We need a three-pole changeover disconnector for low-voltage distribution cabinets: one load, two supplies, and a hand lever on the cabinet front to pick one, the other or neither. Our panel builders now fit two separate switches and an interlock, which is dear and slow to wire. It only gets moved with the load off. Rating is 400 A at 400 V AC, category AC-20B to IEC 60947-3, so it has to carry 4.8 kA for one second. It lives indoors in a closed cabinet that gives touch protection. Reckon on 6,000 a year and a factory cost of about €70.

The cabinet's back wall has four M8 fixings on 230 x 330 mm. The front panel stands 285 to 295 mm from that wall, depending on the cabinet, and we can cut it to your drawing. Terminals are M12. Supplies arrive on bars or cable lugs, and the load leaves on flat bars 30 mm wide. Keep everything, lever sweep included, within 300 mm wide and 420 mm high, and under 7 kg so one fitter can hold it up. In the off position I want at least 15 mm of open gap to both supplies, and always 12 mm of air between live metal and anything earthed. Total loss at full current should stay under 45 W. A greased switch should close with no more than 100 N on the lever, and nothing should bend if someone heaves on it with 300 N. Yearly service has to be possible from the front, with the back still bolted to the wall.

We're an ordinary switchgear firm: sheet metal, presses, machining, welding, plastics and thermoset moulding, plating and assembly. Foundries, extruders, spring makers and fastener stockists are all within a day's drive.

---

**What two supplies and one hand ask for**

The switch carries current for years and moves rarely, so contact pressure and cool copper matter more than arc control. The load cases are:
- Fault: 4.8 kA rms can peak near 10 kA. At 85 mm between poles that is 2×10⁻⁷ × 10,000² / 0.085 = 235 N/m, or about 28 N on a 117 mm blade arm.
- Closing: the blades must be forced open over the fixed contacts, greased or, after neglect, dry.
- Abuse: 300 N on the lever, at the stops or against stuck contacts.

**Decisions**

1. **One V-shaped blade per pole.** Two switches with an interlock need six hinges and two drives, which the €70 aim rules out. Here the load row sits in the middle, 112 mm from each supply row. A blade with two arms 120° apart turns on it, so one arm must leave before the other arrives.

2. **60° of throw.** At mid travel both arms stand 30° off, with about 19.5 mm of gap. A 50° throw would leave about 11 mm, short of the 15 asked.

3. **Drive in the centre.** Beside the poles, with 12 mm of air, it would push the crossbar about 135 mm off its middle, and the far blade would lag. Instead a fork straddles the middle blade and pushes a 20 mm glass-fibre crossbar that joins all three poles and insulates them from each other and from the fork. A pole pitch of 85 mm leaves room for the fork's legs; 105 mm would take the 264 mm width to 304.

4. **A crank, not a lever on the blades.** A direct lever would need a slot about 2 × 178 × tan 30° = 206 mm high in the panel, in front of bare copper. A 23 mm crank moves the crossbar, 45 mm from the hinge, through the same throw. With the upper row closed it lies about 7° past dead centre. At the lower row it doesn't reach dead centre, so friction and the detent hold it.

5. **Copper.** Lugs are 31.5 x 4 mm (126 mm², 3.2 A/mm²). Two 30 x 2.5 mm leaves make a blade; at their spring holes 117 mm² remain, 3.4 A/mm². The 20 mm tongue reaches 5 A/mm², but only over the short height where it hands its current to the leaves.

6. **Contact force from ring springs.** Two rings of 2.5 mm wire clamp each pair of arms and press each leaf on its tongue with about 118 N. Embossed lines, 20 x 3 mm, fix where the contact lies. Dimples keep the lines of an open arm slightly closer together than the 4 mm tongue is thick.

7. **A 12° bevel on the tongues.** Closing takes about 6 × 118 N × tan(12° + 9° of greased friction) × 0.111 m = 30 N m, say 33 with the hinges. That is about 0.9 kN in the rod and 80 N at the knob. A 30° bevel would double it, to about 160 N.

8. **A 176 mm lever.** Below 141 mm the knob force passes 100 N; above about 196 mm the sweep passes 420 mm. Two 2 mm pressings form lever and plunger bore together. At the first rivets 300 N × 98 mm on 367 mm³ gives 80 MPa.

9. **Hinges that hold their own force.** Dished washers press the leaves on the post with about 260 N each. The bush between them is 1.5 mm short of touching both, so the locknut sets the force and the bush is only a journal.

10. **Fork of 32 x 6 mm S355MC.** Dry contacts may need 2,450 N. Taken as a simple beam 80 mm long, with 142 mm³ left at the rod hole, the bridge sees 346 MPa against a yield of 355. That leaves 3% on an estimated force, so the bridge must be thickened before release.

11. **One stop, three detents.** A 14 mm sleeve on the driver screw meets the bracket's cheeks after 164° of lever travel. The drive throws 62° for the blades' 60°, which takes up play. A sprung plunger drops into a hole at each end and at off.

12. **Thermoset rails.** Glass-filled polyester (BMC) keeps its screws tight beside hot terminals. One rail pattern serves all three rows. Live screws sit in pockets, with their heads 13.7 mm in front of the plate's face.

13. **A drawn tray for the back.** A flat 4 mm plate weighs 3.0 kg and would bring the whole to about 7.5 kg. A 2 mm tray, 15 mm deep, saves about 1.3 kg. It also leaves room behind for clinch nuts, so the rails come off from the front.

14. **An adjustable rod.** The M8 rod is clamped in the fork by two nuts and is meant for panels from 285 to 295 mm.

**Making 6,000 a year**

- Plate, bracket, arch and lever halves: blanked and formed, with holes pierced after forming where they must line up.
- Contacts and posts: stamped from 4 mm copper, tinned; the tongues are bevelled before tinning.
- Leaves: one progressive die. The leaf is symmetric, so turning it over gives the other side.
- Stirrups: bent from strip on a multi-slide. Fork, yoke and stop angles: progressive dies. S355MC is used for bracket, yoke, fork and lever because it takes their tight bends.
- Ears and sectors: blanked flat.
- Rails and knob: compression moulded, with draft and cored pockets.
- Pins, sleeve, bushes and plunger: cold headed. The plunger is case hardened.
- Ring and detent springs: coiled. Dished washers: stamped, then hardened.
- Crossbar: turned from pultruded rod, with grooves for stock circlips.
- Rod: cut from wire, its eye pressed flat, the other end threaded.
- Bought: screws, nuts, clinch nuts, rivets, washers, circlips and carriage bolts, all in stock sizes.

**Assembly, from plate to panel**

1. Press the clinch nuts into the plate; stick on the label.
2. Rivet and stake contacts and posts in their stirrups. Screw these on the rails from below and the rails on the plate from the front.
3. Rivet ears and stop angles on the leaves, pair them and spread the rings into their seats.
4. Push the crossbar through fork and middle blade; add circlips, then the outer blades.
5. Grease the blades and slide them on the posts. Fit bushes, washers, bolts and locknuts; turn each nut two thirds of a turn past snug.
6. Close the blades to line up the outer rails, then tighten those.
7. Rivet the lever, weld it on the yoke, ream the guide and plate. Add knob, spring and plunger.
8. Build the crank round the rod, then add bracket, arch, lever, driver screw and pivot pin.
9. Clamp the rod in the fork. In the cabinet, bolt the drive to the panel, set the rod and try both throws.

**Check against the brief**

- 400 A, and 4.8 kA for 1 s: to be tested. Beside the hinge hole 72 mm² carries 67 A/mm², which warms copper by only about 23 K in a second.
- AC-20B at 400 V to IEC 60947-3: not shown until type tested. Marks for the three positions must be added at the lever.
- Touch protection: not shown. The drive's 68 mm window opens through the panel; if a test finger can reach copper there, it needs a shroud.
- Loss under 45 W: to be tested. Allowing 77 µΩ a pole when aged, 3 × 400² × 77×10⁻⁶ = 37 W.
- Panel at 285 to 295 mm: open at 295, where the rod barely fills its 9.2 mm locknut; it must be made a few millimetres longer.
- Back fixings and M12 terminals: met, on 230 x 330 mm and with 13 mm holes. The supply terminals take bars or cable lugs. The load terminals have room only for flat bars up to 32 mm wide, not for cable lugs.
- 300 x 420 mm: met, 264 wide and 379 high over the lever's sweep.
- Under 7 kg: met as drawn, 6.24 kg. Whether the stronger parts and the panel's stiffening plate fit in the 0.76 kg left must still be checked.
- 15 mm gap at off: met, about 19.5 mm on both sides.
- 12 mm of air to earth: met. The least is about 14 mm, at the live screws under the rails; the fork keeps 18 mm.
- 100 N to close when greased: to be tested, estimated at 80 N. Dry contacts may need 220 N, so the yearly greasing matters.
- 300 N without bending: missed when contacts are stuck. At the stops, yoke and bracket are estimated at no more than 205 MPa, still to be tested. At mid travel the rod sees 300 × 176 / 23 = 2.3 kN, which puts about 324 MPa in the fork's bridge, too near yield to count as safe. With welded contacts near the ends of travel the crank multiplies more, and a hand can bend the fork. Before release the crank must be laid out to stay clear of dead centre at both rows, since there the force has no limit, and all that carries a 300 N heave with any pole stuck, from the lever to the posts, rails and drive bolts, must be sized for its peak. That peak, and the lever force to close with the new crank, have still to be worked out.
- Service from the front: not shown, as the drive's two nuts lie behind the panel. The panel's drawing must give a hand access to them, or the bolts must turn from the front into captive nuts. Hinge nuts must be reset as in assembly, never drawn tight.
- €70: not costed; parts and assembly must be priced before release. The single leaf die, shared rail and stamped or headed parts serve it.
- The drive wants a stiff panel: on plain 2 mm sheet the bracket may reach 260 MPa in normal closing, an estimate to be tested, and closing dry contacts, or a 300 N heave on stuck ones, would bend it. Before release a steel plate, sized for that same peak force, must be added behind the panel to stiffen it. None of these changes is in the model yet: it still has the crank that passes dead centre at the upper row, and it lacks both the parts sized for the peak and this plate.

design.py (build123d, millimetres) builds the pieces and their assembly, and ends with product, the parts list, where each made piece names the folder of its shop programs. Its other words: bodies: what moves as one, the first standing still; joins: how the copies of a body hold; joints: a tree, each at 0 in the pose drawn; after: joints that move first; holds_by: the pair that keeps a setting, or hand, or load; flexible: thin and springy; stops: copies that meet at the end of a range; loops: pins that close a linkage; followers: pushed along until they touch; springs: their two ends; order: each copy with the way it comes from, and how far; show: about six seconds of the product at work; stands: false if it is held, hung or bolted down; mounted: what a wall, door or bench holds; set: formed after fitting; part_of: the larger machine; yearly: how many are made in a year; spec: the ratings, loads, sizes and flows of such a product. Part 1 of 2:

FILE: design.py
"""Three-pole changeover disconnector, 400 A, with a central lever drive."""
import math

from build123d import *


# Base plate; it bolts on the cabinet's back with four M8 bolts
PLATE_W, PLATE_H, PLATE_D, PLATE_T, PLATE_R = 264, 364, 15, 2, 20
RIM, WALL_SLOPE, CROWN_R, FLARE_R = 4, 5, 6, 3
FIX_X, FIX_Y, FIX_D = 230, 330, 9
EARTH_AT, EARTH_D = (109, -73), 11  # takes an M10 earth bolt
RIB_L, RIB_W, RIB_DEPTH, RIB_R = 328, 22, 4, 3
POLE_PITCH, ROW_PITCH, CENTRE_Z = 85, 112, 256
POLES, ROWS = (-POLE_PITCH, 0, POLE_PITCH), (-ROW_PITCH, 0, ROW_PITCH)
M6_HOLE, M6_CLOSE, M8_HOLE, RIVET_D, RIVET_HOLE, WASHER_T = 6.6, 6.2, 8.4, 3, 3.2, 1.6
CLINCH_HOLE = 8.7  # for self-clinching nuts M6, so that each rail is set and taken off from the front

# Rail; a thermoset, which keeps its screws tight when the terminals are hot
RAIL_L, RAIL_W, RAIL_H, RAIL_WALL, DRAFT = 207, 38, 29, 3, 1
FOOT_L, FOOT_T, FOOT_R, RAIL_SCREW_X = 234, 4, 13, 110.5
GUSSET_Y, GUSSET_L, GUSSET_H, BRACE_T = 9, 8, 21, 2.5
SEAT_L, SEAT_H = 30, 26.5
KEY_L, KEY_PLAY = 26, 0.2  # keys at each side of a stirrup aim it along its pole
SEAT_T = 5  # roof of the screw's pocket under each seat

# Stirrup
STIRRUP_W, STIRRUP_H, STIRRUP_T, STIRRUP_R = 26, 42.5, 2, 2.5
STIRRUP_SOLE, STIRRUP_SLOPE, STIRRUP_CROWN = 20, 35, 3
PIP_AT, PIP_D, PIP_H = (-4, 72), 3.2, 0.8  # staked into a hole of the bar as the rivets are set
NECK_D, NECK_H = 6, 2  # drawn collar in the sole, tapped M6
SEAT_Y = PLATE_D + SEAT_H

# Contacts; heights count from the plate's back. The outer terminals take bars or cable lugs, the common ones flat bars up to 32 wide
LUG_W, LUG_HOLE = 31.5, 13
BAR_W, BAR_T, LUG_Y, LUG_X = 30, 4, 74, 35
LUG_CHAMFER, TONGUE_W, TONGUE_NECK, TONGUE_Y, POST_RIVETS = (11, 17), 20, 107, 118.5, (64, 79.5)
BEVEL_L, BEVEL_ANGLE = 4.5, 12  # a flat lead-in, so that closing takes only 0.9 kN in the rod
HINGE_Y, HINGE_HOLE = 106, 12

# Blade; places are along an arm from the hinge, and across it. Contacts, hinges, pins and detent are greased
ARM_L, ARM_W, LEAF_T, THROW, ELBOW_R = 117, 30, 2.5, 60, 12
OVERTRAVEL = 1  # the drive throws this much past home at both ends, for the play and spring of its links; the stop angles stay clear
ARMS = (THROW / 2, 180 - THROW / 2)
DIMPLE_X, DIMPLE_W, DIMPLE_H, DIMPLE_R = 73, 12.5, 2.25, 2
LIP_L, LIP_ANGLE, LIP_R, LIP_FLAT = 19, 45, 2.5, 3
RING_X, RING_Y, RING_R, RING_WIRE, RING_HOLE = 87, 1.4, 13, 2.5, 6.5
RING_FREE = 11  # degrees that a ring is coiled tighter than it sits; two press each leaf on its tongue with 118 N
LINE_X, LINE_L, LINE_W, LINE_H = 111, 20, 3, 0.5  # embossed contact line; the rings' ends sit in its back
PAD_D = 20  # contact pad at the hinge
TACK_X, TACK_Y, TACK_D, TACK_HOLE, TACK_HEAD = 100, 8, 2.5, 2.6, 4.6
STOP_L, STOP_T, STOP_R, STOP_FLANGE, STOP_FACE, STOP_SEAT = 23, 1.2, 0.6, 11, 28, 2.5
DISH_R, DISH_CORNER, DISH_FLAT, DISH_H, DISH_T = 15, 5, 6, 2.9, 0.8
DISH_SET = 0.4  # the locknut, set two thirds of a turn past snug, draws each washer down so far, to 260 N
BUSH_D, BUSH_L = HINGE_HOLE - 0.1, 13.5  # the hinge's journal; it ends short of the washers, so that the locknut sets their force
EAR_AT, EAR_R, EAR_T, EAR_L, EAR_RIVET, EAR_NOTCH = (35, -28), 14, 2, 23, (9.5, 17.5), (8, 3.5)
LEAF_Z = BAR_T / 2 + LINE_H + LEAF_T

# Crossbar, fork and rod
CROSSBAR_D, CROSSBAR_L, CROSSBAR_EDGE, CROSSBAR_HOLE = 20, 200, 3, 20.2
GROOVE_D, GROOVE_W, CIRCLIP_T = 19, 1.3, 1.2  # for circlips DIN 471 20 x 1.2
FORK_L, FORK_SPAN, FORK_R = 143, 86, 8
FORK_W, FORK_T = 32, 6
GROOVES = (FORK_SPAN / 2 + 1, POLE_PITCH - LEAF_Z - EAR_T - 1)
ROD_L, ROD_D, ROD_THREAD = 105, 8, 60  # its nuts set it for a cabinet front 285 to 295 from the plate's back
EYE_L, EYE_END, EYE_HOLE = 18, 9, 7.2  # the rod's eye

# Drive; X runs along its base and Y out of it, both from the pivot. It bolts on a cabinet's front with two M6 bolts
DRIVE_Y = 311  # from the plate's back to the pivot, once bolted
SAG = 23  # as sold the drive hangs this far down on its fork; the fitter swings it up to the cabinet's front
DRIVE_W, BOLT_X, BOLT_EAR, BOLT_SQUARE = 28, 72, 16, 7
ARCH_R, ARCH_T, ARCH_BEND, BASE_Y = 42.5, 3, 8, -23.5
BRACKET_T, BRACKET_R, CHEEK_Y, BOSS_R, WINDOW_X, CHEEK_X, RELIEF = 3, 2.5, -3.5, 16.5, 34, 43, 3
PIVOT_D, PIVOT_HOLE, PIN_HEAD, PIN_HEAD_H, PIN_PIT = 8, 8.2, 2.5, 1.2, 5
SECTOR_R, SECTOR_T, SECTOR_GAP, SECTOR_EDGES, SECTOR_CORNER = 37, 2.5, 8.5, (-13, 11), 8  # one on each side of the rod
CRANK_R, CRANK_ANGLE, CRANK_D, CRANK_END, CRANK_HOLE = 23, -96, 7, 5, 5.1
SPARE_R, SPARE_ANGLE, SPARE_D = 25, -70, 6
DRIVER_X = 26
SLEEVE_D, SLEEVE_BORE, SLEEVE_COLLAR = 14, 6.4, 17  # on the driver screw; its collar keeps it captive between the sectors
YOKE_L, YOKE_W, YOKE_R, YOKE_END = 50.5, 30, 4, 10
YOKE_T = 4
YOKE_GAP = DRIVE_W + 0.6
REST = math.degrees(math.asin((SLEEVE_D / 2 + CHEEK_Y + 0.1) / DRIVER_X))  # the sleeve lies on the cheeks at both ends
SWING, OFF = 180 - 2 * REST, 75  # at OFF the blades stand midway
DETENTS, DETENT_D = (0, OFF, SWING), 8

# Lever; lengths count from the pivot
LEVER_T, LEVER_W, LEVER_NECK, LEVER_TAPER, TANG_W, TANG_X = 2, 28, 15, 72, 12, 182
LEVER_RIVETS = ((78, 8), (78, -8), (145, 0))
BORE_R, BORE_X, BORE_BLEND = 5.25, 67, 2
BEAD_X, BEAD_R, BEAD_H = (68, 137), (4.4, 2.9), 1.5
KNOB_X, KNOB_D, KNOB_FLAT, KNOB_SEAM = 176, 32, 14.5, 0.3
TANG_HOLE, GLUE_GAP = 5, 0.1  # the epoxy in the knob's slot keys through this hole
PLUNGER_D, PLUNGER_L, SPIGOT_D, SPIGOT_L = 10, 12.5, 6, 3  # detent plunger
RAMP, NOSE_R = 25, 3  # its cone lets go at 27 N on the knob, and is too flat to wedge when dry
SPRING_D, SPRING_WIRE, SPRING_COILS, SPRING_FREE = 9.6, 1.6, 5, 19.5  # detent spring
NOSE_X = NOSE_R * math.tan(math.radians(RAMP / 2))
DETENT_DEPTH = (DETENT_D / 2 - NOSE_X) * math.tan(math.radians(RAMP))
PLUNGER_X = ARCH_R - DETENT_DEPTH
SPRING_L = BORE_X + math.sqrt(BORE_R**2 - SPRING_D**2 / 4) - PLUNGER_X - PLUNGER_L

LABEL_W, LABEL_H, LABEL_T, LABEL_R, LABEL_AT = 39, 63, 0.2, 1, (40, -56)

UP, DOWN = (Align.CENTER, Align.CENTER, Align.MIN), (Align.CENTER, Align.CENTER, Align.MAX)


def polar(radius, angle):
    return Vector(radius, 0).rotate(Axis.Z, angle)


def outline(corners):
    """A face from its corners, (x, y, radius)."""
    with BuildSketch() as face:
        with BuildLine():
            FilletPolyline([c[:2] for c in corners], radius=[c[2] for c in corners], close=True)
        make_face()
    return face.sketch


def strip(corners, radii, thickness):
    """The section of a bent strip, from the corners of its middle line and its inside radii."""
    with BuildSketch() as section:
        with BuildLine():
            FilletPolyline(corners, radius=[r + thickness / 2 for r in radii])
        trace(line_width=thickness)
    return section.sketch


def tray(under):
    """All that lies behind the plate's front face (under = 0) or its back face (under = PLATE_T)."""
    brim = PLATE_T - under
    wall = RIM + under * math.tan(math.radians(45 - WALL_SLOPE / 2))
    rib = under * math.tan(math.radians(45 / 2))
    with BuildPart() as form:
        with Locations((0, 0, brim)):
            Box(PLATE_W + 40, PLATE_H + 40, 20, align=DOWN)
        with BuildSketch(Plane.XY.offset(brim)):
            RectangleRounded(PLATE_W - 2 * wall, PLATE_H - 2 * wall, PLATE_R - wall)
        extrude(amount=PLATE_D - PLATE_T, taper=WALL_SLOPE)
        fillet(form.edges().group_by(Axis.Z)[-1], CROWN_R - under)
        fillet(form.faces().filter_by(Plane.XY).sort_by(Axis.Z)[1].inner_wires()[0].edges(), FLARE_R + under)
        with BuildSketch(Plane.XY.offset(PLATE_D - under)):
            with GridLocations(POLE_PITCH, 0, 3, 1):
                SlotOverall(RIB_L + 2 * rib, RIB_W + 2 * rib, rotation=90)
        extrude(amount=-RIB_DEPTH, taper=45, mode=Mode.SUBTRACT)
        flats = form.faces().filter_by(Plane.XY).group_by(Axis.Z)
        fillet([e for w in flats[-1][0].inner_wires() for e in w.edges()], RIB_R + PLATE_T - under)
        fillet(form.faces().filter_by(Plane.XY).group_by(Axis.Z)[-2].edges(), RIB_R + under)
    return form.part


PLATE_HOLES = [(x * FIX_X / 2, y * FIX_Y / 2, FIX_D) for x in (-1, 1) for y in (-1, 1)] + [(*EARTH_AT, EARTH_D)]
PLATE_HOLES += [(x * RAIL_SCREW_X, y, CLINCH_HOLE) for x in (-1, 1) for y in ROWS]


def make_base_plate():
    with BuildPart() as plate:
        with BuildSketch():
            RectangleRounded(PLATE_W, PLATE_H, PLATE_R)
            for x, y, d in PLATE_HOLES:
                with Locations((x, y)):
                    Circle(d / 2, mode=Mode.SUBTRACT)
        extrude(amount=PLATE_D + 1)
        add(tray(0), mode=Mode.INTERSECT)
        add(tray(PLATE_T), mode=Mode.SUBTRACT)
    return plate.part


def rail_pockets():
    """The rooms under the seats, which keep the live screws away from the plate."""
    with BuildPart() as pockets:
        with BuildSketch():
            with GridLocations(POLE_PITCH, 0, 3, 1):
                RectangleRounded(SEAT_L, RAIL_W - 2 * RAIL_WALL, 2)
        extrude(amount=SEAT_H - SEAT_T, taper=DRAFT)
        with GridLocations(POLE_PITCH, 0, 3, 1):
            Cylinder(M6_CLOSE / 2, SEAT_H, align=UP)
    return pockets.part


def make_rail():
    bay_l, bay_w = POLE_PITCH - SEAT_L - 2 * RAIL_WALL, RAIL_W - 2 * RAIL_WALL - 0.5
    with BuildPart() as rail:
        with BuildSketch():
            RectangleRounded(FOOT_L, RAIL_W, FOOT_R)
        extrude(amount=FOOT_T, taper=DRAFT)
        with BuildSketch():
            Rectangle(RAIL_L, RAIL_W)
        extrude(amount=RAIL_H, taper=DRAFT)
        for z, length, width in ((FOOT_T, RAIL_L + 2 * GUSSET_L, RAIL_WALL), (GUSSET_H, RAIL_L - 1, RAIL_WALL - 0.6)):
            with BuildSketch(Plane.XY.offset(z)):
                with Locations((0, GUSSET_Y)):
                    Rectangle(length, width)
        mirror(loft(), Plane.XZ)  # gussets
        with BuildSketch(Plane.XY.offset(RAIL_H)) as bays:  # bays with crossed braces
            with GridLocations(POLE_PITCH, 0, 2, 1):
                Rectangle(bay_l, bay_w)
                for way in (-1, 1):
                    Rectangle(bay_l + RAIL_WALL, BRACE_T, rotation=way * 45, mode=Mode.SUBTRACT)
            fillet(bays.vertices(), 1)
        extrude(amount=RAIL_WALL - RAIL_H, taper=DRAFT / 2, mode=Mode.SUBTRACT)
        with BuildSketch(Plane.XY.offset(RAIL_H)):  # seats, with keys that stop the stirrups from turning
            with GridLocations(POLE_PITCH, 0, 3, 1):
                Rectangle(SEAT_L, bay_w)
                Rectangle(KEY_L, bay_w, mode=Mode.SUBTRACT)
                Rectangle(KEY_L, STIRRUP_W + KEY_PLAY)
        extrude(amount=SEAT_H - RAIL_H, mode=Mode.SUBTRACT)
        with BuildSketch(Plane.XY.offset(FOOT_T)):
            with GridLocations(2 * RAIL_SCREW_X + GUSSET_L, 0, 2, 1):
                SlotCenterToCenter(GUSSET_L, M6_HOLE)
        extrude(amount=-FOOT_T, taper=DRAFT, mode=Mode.SUBTRACT)
        add(rail_pockets(), mode=Mode.SUBTRACT)
    return rail.part


def stirrup_line():
    """Corners of the middle line from the sole to the top of one leg."""
    slope, leg = math.radians(STIRRUP_SLOPE), (BAR_T + STIRRUP_T) / 2
    heel = STIRRUP_SOLE / 2 + (STIRRUP_R + STIRRUP_T / 2) / math.tan(slope / 2)
    return [(heel, STIRRUP_T / 2), (leg, STIRRUP_T / 2 + (heel - leg) * math.tan(slope)), (leg, STIRRUP_H)]


def make_stirrup(staked=True):
    half = stirrup_line()
    with BuildPart() as stirrup:
        with BuildSketch(Plane.XZ):
            add(strip([(-x, z) for x, z in half[::-1]] + half, [STIRRUP_R] * 4, STIRRUP_T))
        extrude(amount=STIRRUP_W / 2, both=True)
        with BuildSketch(Plane.YZ):
            with BuildLine():
                shoulder = STIRRUP_H - STIRRUP_CROWN
                Polyline((-STIRRUP_W / 2, shoulder), (-STIRRUP_W / 2, 0), (STIRRUP_W / 2, 0), (STIRRUP_W / 2, shoulder))
                ThreePointArc((STIRRUP_W / 2, shoulder), (0, STIRRUP_H), (-STIRRUP_W / 2, shoulder))
            make_face()
            with Locations([(0, y - SEAT_Y) for y in POST_RIVETS]):
                Circle(RIVET_HOLE / 2, mode=Mode.SUBTRACT)
        extrude(amount=STIRRUP_SOLE, both=True, mode=Mode.INTERSECT)
        Cylinder((NECK_D + STIRRUP_T) / 2, STIRRUP_T + NECK_H, align=UP)
        Cylinder(NECK_D / 2, STIRRUP_T + NECK_H, align=UP, mode=Mode.SUBTRACT)
        if staked:
            for x, mode in ((BAR_T / 2, Mode.ADD), (BAR_T / 2 + STIRRUP_T, Mode.SUBTRACT)):
                with BuildSketch(Plane.YZ.offset(x)):
                    with Locations((PIP_AT[0], PIP_AT[1] - SEAT_Y)):
                        Circle(PIP_D / 2)
                extrude(amount=-PIP_H, mode=mode)
    return stirrup.part


LUG_LOW, LUG_TOP, LUG_END = LUG_Y - LUG_W / 2, LUG_Y + LUG_W / 2, LUG_X + LUG_W / 2
CONTACT_CORNERS = [(-BAR_W / 2, LUG_LOW, 2), (LUG_END, LUG_LOW, 2), (LUG_END, LUG_TOP - LUG_CHAMFER[1], 2), (LUG_END - LUG_CHAMFER[0], LUG_TOP, 2),
                   (STIRRUP_W / 2, LUG_TOP, 2), (TONGUE_W - BAR_W / 2, TONGUE_NECK, 2), (TONGUE_W - BAR_W / 2, TONGUE_Y, 2), (-BAR_W / 2, TONGUE_Y, 2)]
CONTACT_HOLES = [(LUG_X, LUG_Y, LUG_HOLE), *[(0, y, RIVET_HOLE) for y in POST_RIVETS]]
POST_CORNERS = [(-BAR_W / 2, LUG_LOW, 2), (LUG_END, LUG_LOW, 2), (LUG_END, LUG_TOP, 2), (BAR_W / 2, LUG_TOP, 2),
                (BAR_W / 2, HINGE_Y + BAR_W / 2, 14), (-BAR_W / 2, HINGE_Y + BAR_W / 2, 14)]
POST_HOLES = [*CONTACT_HOLES, (0, HINGE_Y, HINGE_HOLE)]


def pierced(corners, holes, thickness):
    """A flat stamping from its corners (x, y, radius) and its holes (x, y, diameter)."""
    with BuildPart() as piece:
        with BuildSketch():
            add(outline(corners))
            for x, y, d in holes:
                with Locations((x, y)):
                    Circle(d / 2, mode=Mode.SUBTRACT)
        extrude(amount=thickness)
    return piece.part


BEVEL_H = BEVEL_L * math.tan(math.radians(BEVEL_ANGLE))


def make_fixed_contact():
    with BuildPart() as contact:
        add(pierced(CONTACT_CORNERS, [*CONTACT_HOLES, (*PIP_AT, PIP_D)], BAR_T))
        with BuildSketch(Plane.YZ):
            Polygon((0, 0), (TONGUE_Y - BEVEL_L, 0), (TONGUE_Y, BEVEL_H), (TONGUE_Y, BAR_T - BEVEL_H), (TONGUE_Y - BEVEL_L, BAR_T), (0, BAR_T), align=None)
        extrude(amount=LUG_END, both=True, mode=Mode.INTERSECT)
    return contact.part


def make_hinge_post():
    return pierced(POST_CORNERS, [*POST_HOLES, (*PIP_AT, PIP_D)], BAR_T)


def on_arms(places):
    """Places (along, across, ...) on the leaf's right arm and, mirrored, on its left one."""
    right = [(*tuple(Vector(x, y).rotate(Axis.Z, ARMS[0]))[:2], *rest) for x, y, *rest in places]
    return right + [(-x, *rest) for x, *rest in right[::-1]]


def leaf_corners(tip):
    """The leaf's outline, with these corners at the tip of each arm."""
    elbow, sides = ARM_W / 2 / math.cos(math.radians(ARMS[0])), on_arms(tip)
    return [(0, -elbow, ARM_W / 2), *sides[:len(tip)], (0, elbow, ELBOW_R), *sides[len(tip):]]


LEAF_HOLES = [(0, 0, HINGE_HOLE), *on_arms([(RING_X + 0.7, 0, RING_HOLE), *[(EAR_AT[0] + s * EAR_RIVET[0], EAR_AT[1] + EAR_RIVET[1], RIVET_HOLE) for s in (-1, 1)]])]
TACKS = on_arms([(TACK_X, -TACK_Y), (TACK_X, TACK_Y)])


def make_leaf():
    lip_r = LIP_R + LEAF_T / 2
    lip = lip_r * math.tan(math.radians(LIP_ANGLE / 2))
    knee = Vector(-ARM_W / 2 - lip, LEAF_T / 2)
    with BuildPart() as leaf:
        add(pierced(leaf_corners([(ARM_L, -ARM_W / 2, 0), (ARM_L, ARM_W / 2, 1.5)]), LEAF_HOLES, LEAF_T))
        with BuildSketch(Plane.YZ.rotated((0, 0, ARMS[0])).offset(ARM_L)):  # the lip that leads the tongue in
            add(strip([(1 - ARM_W / 2, LEAF_T / 2), knee, knee + polar(lip + LIP_FLAT, 180 - LIP_ANGLE)], [LIP_R], LEAF_T))
        mirror(extrude(amount=-LIP_L), Plane.YZ)
        for z, mode in ((0, Mode.ADD), (LEAF_T, Mode.SUBTRACT)):  # dimples keep the open leaves apart
            with BuildSketch(Plane.XY.offset(z)):
                with Locations([Rot(0, 0, a) * Pos(DIMPLE_X, 0) for a in ARMS]):
                    RectangleRounded(DIMPLE_W + 2 * DIMPLE_H, DIMPLE_W + 2 * DIMPLE_H, DIMPLE_R + DIMPLE_H)
            extrude(amount=-DIMPLE_H, taper=45, mode=mode)
            with BuildSketch(Plane.XY.offset(z)):  # contact lines and hinge pad
                with Locations([Rot(0, 0, a) * Pos(LINE_X, 0) for a in ARMS]):
                    SlotOverall(LINE_L + 2 * LINE_H, LINE_W + 2 * LINE_H, rotation=90)
                Circle(PAD_D / 2 + LINE_H)
            extrude(amount=-LINE_H, taper=45, mode=mode)
        Hole(HINGE_HOLE / 2)
        with Locations([Location((x, y, 0), (180, 0, 0)) for x, y in TACKS]):
            CounterSinkHole(TACK_HOLE / 2, TACK_HEAD / 2, counter_sink_angle=90)
    return leaf.part


def make_stop_angle():
    back = -ARM_W / 2 - STOP_R - STOP_T / 2
    with BuildPart() as angle:
        with BuildSketch(Plane.YZ.offset(ARM_L)):
            add(strip([(STOP_FACE - ARM_W / 2, STOP_T / 2), (back, STOP_T / 2), (back, STOP_T - STOP_FLANGE)], [STOP_R], STOP_T))
        extrude(amount=-STOP_L)
        for z, mode in ((0, Mode.ADD), (STOP_T, Mode.SUBTRACT)):  # seats for the rings' ends; they bear on the back of the contact line
            with Locations([(LINE_X, s * TACK_Y, z) for s in (-1, 1)]):
                Cone(STOP_SEAT / 2, STOP_SEAT / 2 + LINE_H, LINE_H, align=DOWN, mode=mode)
        with Locations([(TACK_X, s * TACK_Y) for s in (-1, 1)]):
            Hole(TACK_HOLE / 2)
    return angle.part


RING_GAP = math.degrees(math.asin((LEAF_Z - LINE_H + STOP_T / 2) / (RING_R - RING_WIRE / 2)))


def make_ring_spring():
    with BuildPart() as ring:
        with BuildSketch(Plane.XZ.rotated((0, 0, RING_GAP))):
            with Locations((RING_R, 0)):
                Circle(RING_WIRE / 2)
        revolve(axis=Axis.Z, revolution_arc=360 - 2 * RING_GAP)
    return ring.part


def dish(lift):
    """All that lies under the washer's lower face (lift = 0) or its upper one (lift = DISH_T)."""
    crown, slope = ((DISH_R - DISH_FLAT) ** 2 + DISH_H**2) / (2 * DISH_H) + lift, math.radians(40)
    knee, top, reach = DISH_FLAT + crown * math.tan(slope / 2), DISH_H + lift, DISH_FLAT + DISH_R
    with BuildPart() as form:
        with BuildSketch(Plane.XZ):
            add(outline([(0, -10, 0), (reach, -10, 0), (reach, top - (reach - knee) * math.tan(slope), 0), (knee, top, crown), (0, top, 0)]))
        revolve(axis=Axis.Z)
    return form.part


DISH_CORNERS = [(*tuple(polar(DISH_R + DISH_CORNER, a))[:2], DISH_CORNER) for a in (0, 120, 240)]


def make_dished_washer():
    with BuildPart() as washer:
        add(pierced(DISH_CORNERS, [(0, 0, M8_HOLE)], DISH_H + 2 * DISH_T))
        add(dish(DISH_T), mode=Mode.INTERSECT)
        add(dish(0), mode=Mode.SUBTRACT)
    return washer.part


EAR_CORNERS = [(-EAR_R, -EAR_R, EAR_R), (EAR_R, -EAR_R, EAR_R), (EAR_R, EAR_L, 2), (EAR_NOTCH[0], EAR_L, 4), (0, EAR_L - EAR_NOTCH[1], 6),
               (-EAR_NOTCH[0], EAR_L, 4), (-EAR_R, EAR_L, 2)]
EAR_HOLES = [(0, 0, CROSSBAR_HOLE), *[(s * EAR_RIVET[0], EAR_RIVET[1], RIVET_HOLE) for s in (-1, 1)]]


def make_ear():
    return pierced(EAR_CORNERS, EAR_HOLES, EAR_T)


def make_crossbar():
    with BuildPart() as bar:
        Cylinder(CROSSBAR_D / 2, CROSSBAR_L)
        fillet(bar.edges().filter_by(GeomType.CIRCLE), CROSSBAR_EDGE)
        with Locations([(0, 0, s * z) for z in GROOVES for s in (-1, 1)]):
            Cylinder(CROSSBAR_D, GROOVE_W, mode=Mode.SUBTRACT)
            Cylinder(GROOVE_D / 2, GROOVE_W)
    return bar.part


def channel(length, span, thickness, radius, tip):
    """The section of a U that is open towards -X, with its back at x = length."""
    x, y = length - thickness / 2, (span - thickness) / 2
    return strip([(tip, -y), (x, -y), (x, y), (tip, y)], [radius] * 2, thickness)


def make_fork():
    with BuildPart() as fork:
        with BuildSketch(Plane.XZ):
            add(channel(FORK_L, FORK_SPAN, FORK_T, FORK_R, -FORK_W / 2))
        extrude(amount=FORK_W / 2, both=True)
        with BuildSketch():
            SlotCenterPoint((FORK_L / 2, 0), (0, 0), FORK_W)
            Circle(CROSSBAR_HOLE / 2, mode=Mode.SUBTRACT)
            with Locations((FORK_L, 0)):
                Rectangle(FORK_W, FORK_W)
        extrude(amount=FORK_SPAN, both=True, mode=Mode.INTERSECT)
        with Locations(Plane.YZ.offset(FORK_L)):
            Hole(M8_HOLE / 2, FORK_T)
    return fork.part


def make_rod():
    flat, blend = EYE_END - EYE_L, 1.2 * ROD_D
    with BuildPart() as rod:
        with BuildSketch(Plane.YZ.offset(flat)) as eye:  # the end is pressed flat
            Rectangle(1.96 * ROD_D, 0.4 * ROD_D)
        with BuildSketch(Plane.YZ.offset(flat - blend)) as shank:
            Circle(ROD_D / 2)
        loft()
        extrude(eye.sketch, EYE_L)
        extrude(shank.sketch, EYE_L + blend - ROD_L)
        Hole(EYE_HOLE / 2)
    return rod.part


def drive_plan(bolt_x):
    """A strip with a round ear and a square bolt hole at each end."""
    with BuildSketch() as plan:
        Rectangle(2 * bolt_x, DRIVE_W)
        with GridLocations(2 * bolt_x, 0, 2, 1):
            Circle(BOLT_EAR)
        fillet(plan.vertices().filter_by(lambda v: abs(abs(v.Y) - DRIVE_W / 2) < 0.01), 6)
        with GridLocations(2 * bolt_x, 0, 2, 1):
            Rectangle(BOLT_SQUARE, BOLT_SQUARE, mode=Mode.SUBTRACT)
    return plan.sketch


def make_arch():
    r, foot, end = ARCH_R - ARCH_T / 2, BASE_Y + ARCH_T / 2, BOLT_X + BOLT_EAR
    with BuildPart() as arch:
        with BuildSketch():
            with BuildLine():
                mirror(FilletPolyline((end + 1, foot), (r, foot), (r, 0), radius=ARCH_BEND + ARCH_T / 2), Plane.YZ)
                CenterArc((0, 0), r, 0, 180)
            trace(line_width=ARCH_T)
        extrude(amount=BOLT_EAR + 1, both=True)
        with BuildSketch(Plane.XZ):
            add(drive_plan(BOLT_X))
        extrude(amount=ARCH_R + 1, both=True, mode=Mode.INTERSECT)
        with Locations([Rot(0, 0, 180 - REST - a) * Plane.YZ.offset(ARCH_R).location for a in DETENTS]):
            Hole(DETENT_D / 2, 2 * ARCH_T)
    return arch.part


CHEEK_ROOT = BASE_Y + BRACKET_R


def cheek():
    """The bracket's side, from the end of its bend up; it stands under the arch."""
    inside = ARCH_R - ARCH_T - 0.5
    with BuildSketch() as side:
        add(outline([(-CHEEK_X, CHEEK_ROOT, 0), (CHEEK_X, CHEEK_ROOT, 0), (inside, CHEEK_ROOT + 4, 6), (inside, CHEEK_Y, 1.5), (-inside, CHEEK_Y, 1.5), (-inside, CHEEK_ROOT + 4, 6)]))
        Circle(BOSS_R)
        fillet(side.vertices().filter_by(lambda v: abs(v.Y - CHEEK_Y) < 0.01 and abs(v.X) < BOSS_R), 2)
        Circle(PIVOT_HOLE / 2, mode=Mode.SUBTRACT)
    return side.sketch


def make_bracket():
    sole, back = DRIVE_W - 2 * (BRACKET_T + BRACKET_R), BASE_Y - BRACKET_T
    with BuildPart() as bracket:
        with BuildSketch(Plane.XZ.offset(-BASE_Y)):
            add(drive_plan(BOLT_X))
            Rectangle(2 * (CHEEK_X + RELIEF), DRIVE_W, mode=Mode.SUBTRACT)
            Rectangle(2 * (CHEEK_X + RELIEF), sole)
        extrude(amount=BRACKET_T)
        with BuildSketch(Plane((0, 0, 0), x_dir=(0, -1, 0), z_dir=(1, 0, 0))):
            add(channel(-back, DRIVE_W, BRACKET_T, BRACKET_R, -CHEEK_ROOT - 0.01))
        extrude(amount=CHEEK_X, both=True)
        with Locations((0, CHEEK_ROOT, 0)):  # the window for rod and sectors
            Box(2 * WINDOW_X, 10, 2 * DRIVE_W, align=(Align.CENTER, Align.MAX, Align.CENTER), mode=Mode.SUBTRACT)
        with BuildSketch(Plane.XY.offset(DRIVE_W / 2)):
            add(cheek())
        mirror(extrude(amount=-BRACKET_T), Plane.XY)
    return bracket.part


CRANK = polar(CRANK_R, CRANK_ANGLE)
SECTOR_HOLES = [(0, 0, PIVOT_HOLE), (DRIVER_X, 0, SLEEVE_D + 0.1), (CRANK.X, CRANK.Y, CRANK_HOLE), (*tuple(polar(SPARE_R, SPARE_ANGLE))[:2], SPARE_D)]


def make_sector():
    with BuildPart() as sector:
        with BuildSketch() as face:
            Circle(SECTOR_R)
            with Locations(SECTOR_EDGES):
                Rectangle(2 * SECTOR_R, 2 * SECTOR_R, align=(Align.MIN, Align.MAX), mode=Mode.INTERSECT)
            fillet(face.vertices().filter_by(lambda v: abs(v.Y) > 1), SECTOR_CORNER)
            for x, y, d in SECTOR_HOLES:
                with Locations((x, y)):
                    Circle(d / 2, mode=Mode.SUBTRACT)
        extrude(amount=SECTOR_T)
    return sector.part


YOKE_ROOT, YOKE_SPAN = YOKE_L - YOKE_T - YOKE_R, YOKE_GAP + 2 * YOKE_T
YOKE_HOLES = [(0, 0, PIVOT_HOLE), (DRIVER_X, 0, M6_CLOSE)]
YOKE_TIP = [(YOKE_ROOT, YOKE_W / 2, 0), (-YOKE_END, YOKE_END - 1, 9), (-YOKE_END, 1 - YOKE_END, 9), (YOKE_ROOT, -YOKE_W / 2, 0)]
GUIDE_D = PLUNGER_D + 0.2  # reamed on into the lever's bore after welding


def make_yoke():
    with BuildPart() as yoke:
        with BuildSketch(Plane.XZ):
            add(channel(YOKE_L, YOKE_SPAN, YOKE_T, YOKE_R, -YOKE_END - 1))
        extrude(amount=YOKE_W / 2, both=True)
        with Locations((0, 0, -YOKE_SPAN)):
            add(pierced([*YOKE_TIP, (YOKE_L, -YOKE_W / 2, 0), (YOKE_L, YOKE_W / 2, 0)], YOKE_HOLES, 2 * YOKE_SPAN), mode=Mode.INTERSECT)
        with Locations(Plane.YZ.offset(YOKE_L)):
            Hole(GUIDE_D / 2, YOKE_T)
    return yoke.part


KNOB_NECK = KNOB_X - math.sqrt(KNOB_D**2 - LEVER_NECK**2) / 2 - 2
LEVER_SIDE = [(YOKE_L, LEVER_W / 2, 0), (LEVER_TAPER, LEVER_W / 2, 20), (KNOB_NECK, LEVER_NECK / 2, 0), (KNOB_NECK, TANG_W / 2, 0), (TANG_X, TANG_W / 2, 1)]
LEVER_CORNERS = [(x, -y, r) for x, y, r in LEVER_SIDE] + LEVER_SIDE[::-1]
LEVER_HOLES = [(KNOB_X, 0, TANG_HOLE), *[(x, y, RIVET_HOLE) for x, y in LEVER_RIVETS]]


def lever_form(lift):
    """All that lies under a lever half's inner face (lift = 0) or its outer one (lift = LEVER_T)."""
    blend = BORE_BLEND + LEVER_T - lift
    wide = math.sqrt((BORE_R + lift + blend) ** 2 - (lift + blend) ** 2)
    less = (LEVER_T - lift) * math.tan(math.radians(45 / 2))
    with BuildPart() as form:
        with Locations((KNOB_X / 2 + 25, 0, lift)):
            Box(KNOB_X, 2 * LEVER_W, 10, align=DOWN)
        with BuildSketch(Plane.YZ.offset(BORE_X)) as section:  # half of the plunger's bore
            with BuildLine():
                touch = Vector(wide, lift + blend).normalized() * (BORE_R + lift)
                Polyline((0, BORE_R + lift), (0, -1), (wide, -1), (wide, lift))
                RadiusArc((wide, lift), touch, blend)
                RadiusArc(touch, (0, BORE_R + lift), -BORE_R - lift)
            make_face()
        revolve(axis=Axis((BORE_X, 0, 0), (0, 0, -1)), revolution_arc=180)
        mirror(extrude(section.sketch, -30), Plane.XZ)
        for z, inset in ((lift, less), (lift + BEAD_H, less + BEAD_H)):  # stiffening bead
            with BuildSketch(Plane.XY.offset(z)):
                with BuildLine():
                    (x0, x1), (r0, r1) = BEAD_X, (r - inset for r in BEAD_R)
                    Line((x0, r0), (x1, r1)), Line((x0, -r0), (x1, -r1))
                    ThreePointArc((x0, r0), (x0 - r0, 0), (x0, -r0)), ThreePointArc((x1, r1), (x1 + r1, 0), (x1, -r1))
                make_face()
        loft()
    return form.part


def make_lever_half():
    with BuildPart() as half:
        add(pierced(LEVER_CORNERS, LEVER_HOLES, LEVER_W))
        add(lever_form(LEVER_T), mode=Mode.INTERSECT)
        add(lever_form(0), mode=Mode.SUBTRACT)
    return half.part


def knob_slot():
    """Takes the lever's tang."""
    with BuildPart() as slot:
        with BuildSketch(Plane.XY.offset(TANG_X - KNOB_X + GLUE_GAP)):
            Rectangle(2 * (LEVER_T + GLUE_GAP), TANG_W + 2 * GLUE_GAP)
        extrude(amount=-KNOB_D, taper=-0.5)
    return slot.part


def make_knob():
    with BuildPart() as knob:
        Sphere(KNOB_D / 2)
        split(bisect_by=Plane.XY.offset(KNOB_FLAT), keep=Keep.BOTTOM)
        Torus(KNOB_D / 2 - KNOB_SEAM / 3, KNOB_SEAM)
        add(knob_slot(), mode=Mode.SUBTRACT)
    return knob.part


PLUNGER_RIM = (PLUNGER_D / 2 - NOSE_X) * math.tan(math.radians(RAMP))


def make_plunger():
    with BuildPart() as plunger:
        with BuildSketch(Plane.XZ):
            add(outline([(0, 0, 0), (NOSE_X, 0, NOSE_R - 0.05), (PLUNGER_D / 2, PLUNGER_RIM, 0), (PLUNGER_D / 2, PLUNGER_L, 0), (SPIGOT_D / 2, PLUNGER_L, 0.5),
                         (SPIGOT_D / 2, PLUNGER_L + SPIGOT_L, 0.5), (0, PLUNGER_L + SPIGOT_L, 0)]))
        revolve(axis=Axis.Z)
    return plunger.part


def tube(outside, inside, length):
    with BuildPart() as piece:
        Cylinder(outside / 2, length, align=UP)
        Hole(inside / 2)
    return piece.part


def make_detent_spring():
    return tube(SPRING_D, SPRING_D - 2 * SPRING_WIRE, SPRING_L)


def make_hinge_bush():
    return tube(BUSH_D, M8_HOLE, BUSH_L)


def make_sleeve():
    with BuildPart() as sleeve:
        Cylinder(SLEEVE_D / 2, YOKE_GAP)
        Cylinder(SLEEVE_COLLAR / 2, SECTOR_GAP)
        Hole(SLEEVE_BORE / 2)
    return sleeve.part


def make_pivot_pin():
    with BuildPart() as pin:
        Cylinder(PIVOT_D / 2, YOKE_SPAN)
        with Locations((0, 0, YOKE_SPAN / 2)):
            head = Cylinder((PIVOT_D + PIN_HEAD) / 2, PIN_HEAD_H, align=UP)
        mirror(head, Plane.XY)
        with Locations((0, 0, YOKE_SPAN / 2)):  # the riveting punch leaves a pit
            Cone(PIN_PIT / 2 - PIN_HEAD_H, PIN_PIT / 2, PIN_HEAD_H, align=UP, mode=Mode.SUBTRACT)
    return pin.part


def make_crank_pin():
    with BuildPart() as pin:
        Cylinder(CRANK_D / 2, SECTOR_GAP)
        Cylinder(CRANK_END / 2, SECTOR_GAP + 2 * SECTOR_T)
        with Locations((0, 0, SECTOR_GAP / 2 + SECTOR_T)):
            head = Cylinder((CRANK_END + PIN_HEAD) / 2, PIN_HEAD_H, align=UP)
        mirror(head, Plane.XY)
    return pin.part


def make_label():
    with BuildPart() as label:
        with BuildSketch():
            RectangleRounded(LABEL_W, LABEL_H, LABEL_R)
        extrude(amount=LABEL_T)
    return label.part


# Standard parts
def make_nut(d, flats, height, collar=0):
    with BuildPart() as nut:
        with BuildSketch():
            RegularPolygon(flats / 2, 6, major_radius=False)
        extrude(amount=height)
        crown = Cylinder(flats * 0.58, height, align=UP, mode=Mode.PRIVATE)
        add(crown.chamfer(flats * 0.08, None, crown.edges().filter_by(GeomType.CIRCLE)), mode=Mode.INTERSECT)
        if collar:
            Cylinder(flats * 0.45, height + collar, align=UP)
        if d:
            Hole(d / 2)
    return nut.part


def make_clinch_nut():
    with BuildPart() as nut:
        Cylinder(11 / 2, 4, align=UP)
        Cylinder(CLINCH_HOLE / 2, 0.9, align=DOWN)
        Hole(6 / 2)
    return nut.part


def make_hinge_bolt():
    with BuildPart() as bolt:
        add(make_nut(0, 13, 5.3))
        Cylinder(4, 30, align=DOWN)
    return bolt.part


def make_pan_screw(length):
    with BuildPart() as screw:
        Cylinder(6, 4.6, align=UP)
        fillet(screw.edges().sort_by(Axis.Z)[-1], 2.5)
        with BuildSketch(Plane.XY.offset(4.6)):
            Rectangle(6.5, 1.2), Rectangle(1.2, 6.5)
        extrude(amount=-2.5, mode=Mode.SUBTRACT)
        Cylinder(3, length, align=DOWN)
    return screw.part


def make_rivet(grip):
    with BuildPart() as rivet:
        with BuildSketch(Plane.XZ):
            with BuildLine():
                head, high = 0.875 * RIVET_D, 0.6 * RIVET_D
                RadiusArc((0, high), (head, 0), (head**2 + high**2) / (2 * high))
                Polyline((head, 0), (RIVET_D / 2, 0), (RIVET_D / 2, -grip), (head, -grip))
                RadiusArc((head, -grip), (0, -grip - high), (head**2 + high**2) / (2 * high))
                Line((0, -grip - high), (0, high))
            make_face()
        revolve(axis=Axis.Z)
    return rivet.part


def make_brass_rivet():
    grip = LEAF_T + STOP_T
    with BuildPart() as rivet:
        Cone(TACK_HEAD / 2 - 0.05, TACK_D / 2, (TACK_HEAD - TACK_HOLE) / 2, align=UP)
        Cylinder(TACK_D / 2, grip, align=UP)
        with Locations((0, 0, grip)):
            Cone(2, 1.2, 0.8, align=UP)
    return rivet.part


def make_carriage_bolt():
    head, high = 16, 3.5
    dome = (head**2 / 4 + high**2) / (2 * high)
    with BuildPart() as bolt:
        with Locations((0, 0, high - dome)):
            Sphere(dome)
        split(bisect_by=Plane.XY, keep=Keep.TOP)
        Box(6, 6, 4, align=DOWN)
        Cylinder(3, 25, align=DOWN)
    return bolt.part


def make_spring_washer():
    with BuildPart() as washer:
        add(tube(11.8, 6.1, WASHER_T))
        with Locations(Location((6, 0, WASHER_T / 2), (30, 0, 0))):
            Box(6, 0.4, 4 * WASHER_T, mode=Mode.SUBTRACT)
    return washer.part


def make_circlip():
    inner, lug, gap = GROOVE_D / 2, 4, 3.6
    with BuildPart() as clip:
        with BuildSketch():
            with Locations((0, 0.5)):
                Circle(inner + 2.1)
            Rectangle(gap + 2 * lug, inner + lug, align=(Align.CENTER, Align.MAX))
            Circle(inner + lug, mode=Mode.INTERSECT)
            Circle(inner, mode=Mode.SUBTRACT)
            Rectangle(gap, inner + 2 * lug, align=(Align.CENTER, Align.MAX), mode=Mode.SUBTRACT)
            with Locations([(s * (gap + lug) / 2, -inner - 1.4) for s in (-1, 1)]):
                Circle(1, mode=Mode.SUBTRACT)
        extrude(amount=CIRCLIP_T / 2, both=True)
    return clip.part

# FRONT has X across the plate and Z out of it; SIDE has X up the plate, Y out of it and Z across the poles
FRONT = Pos(0, 0, CENTRE_Z) * Plane.XZ.location
SIDE = Plane((0, 0, CENTRE_Z), x_dir=(0, 0, 1), z_dir=(1, 0, 0)).location
OVER, ALONG = Rot(180, 0, 0), Rot(0, 90, 0)
BLADE = SIDE * Pos(0, HINGE_Y) * Rot(0, 0, THROW / 2 + OVERTRAVEL)
CROSSBAR = BLADE * Rot(0, 0, ARMS[0]) * Pos(*EAR_AT)
DRIVE = CROSSBAR * Rot(0, 0, SAG) * CROSSBAR.inverse() * SIDE * Pos(0, DRIVE_Y)
HANDLE = DRIVE * Rot(0, 0, 180 - REST)
CRANK_PIN = HANDLE * Pos(CRANK)
REACH = CRANK_PIN.position - CROSSBAR.position
LINK = Plane(CROSSBAR.position, x_dir=REACH, z_dir=(1, 0, 0)).location

if __name__ == "__main__":
    rail, stirrup, contact, post, leaf = make_rail(), make_stirrup(), make_fixed_contact(), make_hinge_post(), make_leaf()
    stop, ring, dished, ear, sector, half = make_stop_angle(), make_ring_spring(), make_dished_washer(), make_ear(), make_sector(), make_lever_half()
    nut6, nut8, locknut, hinge_bolt = make_nut(6, 10, 5.2), make_nut(8, 13, 6.8), make_nut(8, 13, 6.8, 2.4), make_hinge_bolt()
    washer, large_washer, spring_washer, circlip = tube(12, 6.4, WASHER_T), tube(18, 6.4, WASHER_T), make_spring_washer(), make_circlip()
    screw, clinch_nut, carriage_bolt, tack, bush = make_pan_screw(16), make_clinch_nut(), make_carriage_bolt(), make_brass_rivet(), make_hinge_bush()
    post_rivet, ear_rivet, lever_rivet = make_rivet(BAR_T + 2 * STIRRUP_T), make_rivet(LEAF_T + EAR_T), make_rivet(2 * LEVER_T)

    seats = [FRONT * Pos(x, y, SEAT_Y) * Rot(0, 0, 0 if y > 0 else 180) for y in ROWS for x in POLES]
    feet = [FRONT * Pos(s * RAIL_SCREW_X, y, PLATE_D) for y in ROWS for s in (-1, 1)]
    lower, middle, upper = ([SIDE * Pos(x, 0, z) * Rot(0, 0 if x > 0 else 180, 0) * Pos(0, 0, -BAR_T / 2) for z in POLES] for x in ROWS)
    blades = [BLADE * Pos(0, 0, z) for z in POLES]
    leaves = [blade * Rot(0, turn, 0) * Pos(0, 0, LEAF_Z - LEAF_T) for blade in blades for turn in (180, 0)]
    ears = [CROSSBAR * Pos(0, 0, z) * Rot(0, turn, 0) * Pos(0, 0, LEAF_Z) for z in POLES for turn in (180, 0)]
    tips = [place * Rot(0, 0, ARMS[1]) for place in leaves]
    splay = math.degrees(math.atan2(TACK_Y - RING_Y, LINE_X - RING_X))
    jaws = [blade * Rot(0, 0, a) * Pos(RING_X, 0, side * STOP_T / 2) for blade in blades for a, side in zip(ARMS, (-1, 1))]
    bolts = [DRIVE * Pos(s * BOLT_X, BASE_Y - BRACKET_T) * Rot(90, 0, 0) for s in (-1, 1)]
    clamped = LEAF_Z - DISH_SET + DISH_H + DISH_T

    assembly = Compound(children=[
        FRONT * make_base_plate(),  # Base plate-1
        FRONT * Pos(*LABEL_AT, PLATE_D) * make_label(),  # Label-1
        *[FRONT * Pos(0, y, PLATE_D) * rail for y in ROWS],  # Rail
        *[foot * OVER * Pos(0, 0, PLATE_T) * clinch_nut for foot in feet],  # Clinch nut
        *[foot * Pos(0, 0, FOOT_T) * washer for foot in feet],  # Washer
        *[foot * Pos(0, 0, FOOT_T + WASHER_T) * spring_washer for foot in feet],  # Spring washer
        *[foot * Pos(0, 0, FOOT_T + 2 * WASHER_T) * screw for foot in feet],  # Rail screw
        *[seat * stirrup for seat in seats],  # Stirrup
        *[seat * OVER * Pos(0, 0, SEAT_T) * large_washer for seat in seats],  # Large washer
        *[seat * OVER * Pos(0, 0, SEAT_T + WASHER_T) * spring_washer for seat in seats],  # Spring washer
        *[seat * OVER * Pos(0, 0, SEAT_T + 2 * WASHER_T) * screw for seat in seats],  # Post screw
        *[place * contact for place in lower + upper],  # Fixed contact
        *[place * post for place in middle],  # Hinge post
        *[place * Pos(0, y, BAR_T + STIRRUP_T) * post_rivet for place in lower + middle + upper for y in POST_RIVETS],  # Post rivet
        *[place * leaf for place in leaves],  # Leaf
        *[tip * Pos(0, 0, LEAF_T) * stop for tip in tips],  # Stop angle
        *[tip * Pos(TACK_X, s * TACK_Y) * tack for tip in tips for s in (-1, 1)],  # Brass rivet
        *[place * ear for place in ears],  # Ear
        *[place * Pos(s * EAR_RIVET[0], EAR_RIVET[1], EAR_T) * ear_rivet for place in ears for s in (-1, 1)],  # Ear rivet
        *[jaw * Pos(0, s * RING_Y) * Rot(0, 0, s * splay) * Pos(RING_R, 0) * Rot(90, 0, 0) * ring for jaw in jaws for s in (-1, 1)],  # Ring spring
        *[blade * Pos(0, 0, -BUSH_L / 2) * bush for blade in blades],  # Hinge bush
        *[blade * Rot(0, 0, -20) * turn * Pos(0, 0, LEAF_Z - DISH_SET) * dished for blade in blades for turn in (OVER, Rot())],  # Dished washer
        *[blade * Pos(0, 0, clamped) * hinge_bolt for blade in blades],  # Hinge bolt
        *[blade * OVER * Pos(0, 0, clamped) * locknut for blade in blades],  # Locknut
        CROSSBAR * make_crossbar(),  # Crossbar-1
        *[CROSSBAR * Pos(0, 0, s * z) * circlip for z in GROOVES for s in (-1, 1)],  # Circlip
        LINK * make_fork(),  # Fork-1
        LINK * Pos(REACH.length, 0) * make_rod(),  # Rod-1
        LINK * Pos(FORK_L, 0) * ALONG * nut8,  # Rod nut-1
        LINK * Pos(FORK_L - FORK_T, 0) * ALONG * OVER * locknut,  # Locknut-4
        DRIVE * make_bracket(),  # Bracket-1
        DRIVE * make_arch(),  # Arch-1
        *[bolt * OVER * Pos(0, 0, BRACKET_T + ARCH_T) * carriage_bolt for bolt in bolts],  # Carriage bolt
        *[bolt * washer for bolt in bolts],  # Washer
        *[bolt * Pos(0, 0, WASHER_T) * spring_washer for bolt in bolts],  # Spring washer
        *[bolt * Pos(0, 0, 2 * WASHER_T) * nut6 for bolt in bolts],  # Nut
        *[HANDLE * Pos(0, 0, z) * sector for z in (-SECTOR_GAP / 2 - SECTOR_T, SECTOR_GAP / 2)],  # Sector
        CRANK_PIN * make_crank_pin(),  # Crank pin-1
        HANDLE * make_pivot_pin(),  # Pivot pin-1
        HANDLE * Pos(DRIVER_X, 0) * make_sleeve(),  # Sleeve-1
        HANDLE * Pos(DRIVER_X, 0, YOKE_SPAN / 2) * make_pan_screw(45),  # Driver screw-1
        HANDLE * OVER * Pos(DRIVER_X, 0, YOKE_SPAN / 2) * spring_washer,  # Spring washer-18
        HANDLE * OVER * Pos(DRIVER_X, 0, YOKE_SPAN / 2 + WASHER_T) * nut6,  # Nut-3
        HANDLE * make_yoke(),  # Yoke-1
        *[HANDLE * turn * half for turn in (OVER, Rot())],  # Lever half
        *[HANDLE * Pos(x, y, LEVER_T) * lever_rivet for x, y in LEVER_RIVETS],  # Lever rivet
        HANDLE * Pos(KNOB_X, 0) * ALONG * make_knob(),  # Knob-1
        HANDLE * Pos(PLUNGER_X, 0) * ALONG * make_plunger(),  # Plunger-1
        HANDLE * Pos(PLUNGER_X + PLUNGER_L, 0) * ALONG * make_detent_spring(),  # Detent spring-1
    ])


def copies(piece, first, last=None):
    return [f"{piece}-{k}" for k in range(first, (last or first) + 1)]


def pair(piece, k):
    return copies(piece, 2 * k - 1, 2 * k)


def put(names, way, travel=40):
    return {"put": [names] if isinstance(names, str) else names, "from": list(way), "travel": travel}


def made(name, material, finish, **words):
    return {name: {"folder": name.lower().replace(" ", "_"), "material": material, "finish": finish, **words}}


def thread(male, d, pitch, start, end):
    return [{"male": male, "d": d, "pitch": pitch, "from": start, "to": end}]


OUT, BACK, RIGHT, LEFT, ABOVE = Vector(0, -1, 0), Vector(0, 1, 0), Vector(1, 0, 0), Vector(-1, 0, 0), Vector(0, 0, 1)
LEVER_WAY, LINK_WAY, DRIVE_WAY = Plane(HANDLE).x_dir, Plane(LINK).x_dir, Plane(DRIVE).y_dir
TONGUES = copies("Fixed contact", 1, 3) + copies("Hinge post", 1, 3) + copies("Fixed contact", 4, 6)
LUGS = [(x + (LUG_X if x > 0 else -LUG_X), z) for x in ROWS for z in POLES]


def post_steps(k):
    return [{"group": f"post {k}", "steps": [{"put": copies("Stirrup", k)}, put(TONGUES[k - 1], OUT), put(pair("Post rivet", k), RIGHT)]}, put(f"@post {k}", OUT)]


def rail_steps(k):
    first, last = 3 * k - 2, 3 * k
    steps = [{"put": copies("Rail", k)}, *[step for seat in range(first, last + 1) for step in post_steps(seat)],
             put(copies("Large washer", first, last), BACK), put(copies("Spring washer", first + 6, last + 6), BACK), put(copies("Post screw", first, last), BACK)]
    return [{"group": f"rail {k}", "steps": steps}, put(f"@rail {k}", OUT)]


def leaf_steps(k, way):
    steps = [{"put": copies("Leaf", k)}, put(f"Ear-{k}", way), put(pair("Ear rivet", k), way), put(f"Stop angle-{k}", way), put(pair("Brass rivet", k), -way)]
    return [{"group": f"leaf {k}", "steps": steps}, put(f"@leaf {k}", way)]


def blade_group(k):
    steps = [*leaf_steps(2 * k - 1, LEFT), *leaf_steps(2 * k, RIGHT), {"put": copies("Ring spring", 4 * k - 3, 4 * k), "in_place": "opened"}]
    return {"group": f"blade {k}", "steps": steps}


def hinge_steps(k):
    return [put(f"Hinge bush-{k}", RIGHT, 20), put(f"Dished washer-{2 * k - 1}", LEFT, 10), put(f"Dished washer-{2 * k}", RIGHT, 10),
            {"put": copies("Hinge bolt", k), "path": [list(RIGHT * 40), list(ABOVE * -200)]}, put(f"Locknut-{k}", LEFT, 20)]


ZINC, TIN = "zinc steel", "tin"
S355MC = "structural steel S355"  # order S355MC to EN 10149-2: this cold-forming strip bends at 0.5 t, where plain S355 cracks in the tight bends
product = {
    "name": "Three-pole changeover disconnector 400 A with central lever drive",
    "yearly": 6000,
    "pieces": {
        **made("Base plate", "galvanised steel DX51D", ZINC),
        **made("Label", "polyester film", "white plastic"),
        **made("Rail", "BMC", "#c9c9cc plastic"),
        **made("Stirrup", "steel DC01", ZINC, set=True, threads=thread(False, NECK_D, 1, [0, 0, 0], [0, 0, STIRRUP_T + NECK_H])),
        **made("Fixed contact", "copper ETP", TIN),
        **made("Hinge post", "copper ETP", TIN),
        **made("Leaf", "copper ETP", TIN),
        **made("Stop angle", "steel DC01", ZINC),
        **made("Ear", "steel DC01", ZINC),
        **made("Ring spring", "spring steel", ZINC),
        **made("Dished washer", "steel C45", ZINC, flexible=True),
        **made("Hinge bush", "cold-heading steel C10C", ZINC),
        **made("Crossbar", "pultruded GRP", "white plastic"),
        **made("Fork", S355MC, ZINC),
        **made("Rod", "mild steel S235", ZINC, threads=thread(True, ROD_D, 1.25, [EYE_END - ROD_L, 0, 0], [EYE_END - ROD_L + ROD_THREAD, 0, 0])),
        **made("Bracket", S355MC, ZINC),
        **made("Arch", "mild steel S235", ZINC),
        **made("Sector", "mild steel S235", ZINC),
        **made("Crank pin", "cold-heading steel C10C", ZINC, set=True),
        **made("Pivot pin", "cold-heading steel C10C", ZINC, set=True),
        **made("Sleeve", "cold-heading steel C10C", ZINC),
        **made("Yoke", S355MC, ZINC),
        **made("Lever half", S355MC, ZINC),
        **made("Knob", "bakelite", "black plastic"),
        **made("Plunger", "cold-heading steel C10C", ZINC),
        **made("Detent spring", "spring steel", "steel"),
        "Rail screw": {"bought": "ISO7045 M6x16"},
        "Post screw": {"bought": "ISO7045 M6x16"},
        "Driver screw": {"bought": "ISO7045 M6x45"},
        "Hinge bolt": {"bought": "ISO4017 M8x30"},
        "Nut": {"bought": "ISO4032 M6"},
        "Clinch nut": {"bought": "CLINCH M6"},
        "Rod nut": {"bought": "ISO4032 M8"},
        "Locknut": {"bought": "ISO7040 M8"},
        "Washer": {"bought": "ISO7089 M6"},
        "Post rivet": {"bought": "RIVET 3x8"},
        "Ear rivet": {"bought": "RIVET 3x4.5"},
        "Lever rivet": {"bought": "RIVET 3x4"},
        "Brass rivet": {"bought": "countersunk rivet 2.5 x 6, 90 degree head, brass", "material": "brass", "finish": "brass", "grams": 0.3, "set": True},
        "Spring washer": {"bought": "spring lock washer M6, DIN 127 B, 6.1 x 11.8 x 1.6", "material": ZINC, "finish": ZINC, "grams": 0.9},
        "Large washer": {"bought": "large or penny washer ISO7093 M6, 18 x 1.6, zinc steel", "material": "mild steel", "finish": ZINC, "grams": 2.8},
        "Circlip": {"bought": "shaft circlip DIN 471 20 x 1.2, groove 19 x 1.3", "material": "spring steel", "finish": ZINC, "grams": 1.3, "flexible": True},
        "Carriage bolt": {"bought": "carriage bolt M6 x 25, DIN 603, class 4.6, zinc plated", "material": ZINC, "finish": ZINC, "grams": 7.8,
                          "threads": thread(True, 6, 1, [0, 0, -25], [0, 0, -7])},
    },
    "bodies": {
        "frame": ["Base plate-1"],
        "blades": [*[c for piece in ("Leaf", "Stop angle", "Ear", "Dished washer") for c in copies(piece, 1, 6)],
                   *[c for piece in ("Brass rivet", "Ear rivet", "Ring spring") for c in copies(piece, 1, 12)],
                   *[c for piece in ("Hinge bush", "Hinge bolt", "Locknut") for c in copies(piece, 1, 3)], "Crossbar-1", *copies("Circlip", 1, 4)],
        "link": ["Fork-1", "Rod-1", "Rod nut-1", "Locknut-4"],
        "handle": ["Yoke-1", *pair("Lever half", 1), *copies("Lever rivet", 1, 3), "Knob-1", *pair("Sector", 1), "Crank pin-1", "Pivot pin-1",
                   "Sleeve-1", "Driver screw-1", "Spring washer-18", "Nut-3", "Detent spring-1"],
        "plunger": ["Plunger-1"],
        "drive": ["Bracket-1", "Arch-1", *pair("Carriage bolt", 1), *copies("Washer", 7, 8), *copies("Spring washer", 16, 17), *copies("Nut", 1, 2)],
    },
    "joins": [
        ["Label-1", "Base plate-1", "glue"],
        *[[nut, "Base plate-1", "press"] for nut in copies("Clinch nut", 1, 6)],
        *[[half, "Yoke-1", "weld"] for half in pair("Lever half", 1)],  # MIG fillets, on a mandrel through guide and bore, before plating
        *[["Knob-1", half, "glue"] for half in pair("Lever half", 1)],
        *[["Crank pin-1", sector, "stake"] for sector in pair("Sector", 1)],
        ["Pivot pin-1", "Yoke-1", "stake"],
        *[[f"Stirrup-{k}", TONGUES[k - 1], "stake"] for k in range(1, 10)],
        *[[rivet, piece, "stake"] for k in range(1, 10) for piece in (f"Stirrup-{k}", TONGUES[k - 1]) for rivet in pair("Post rivet", k)],
        *[[rivet, f"{piece}-{k}", "stake"] for k in range(1, 7) for piece in ("Ear", "Leaf") for rivet in pair("Ear rivet", k)],
        *[[rivet, f"Stop angle-{k}", "stake"] for k in range(1, 7) for rivet in pair("Brass rivet", k)],
    ],
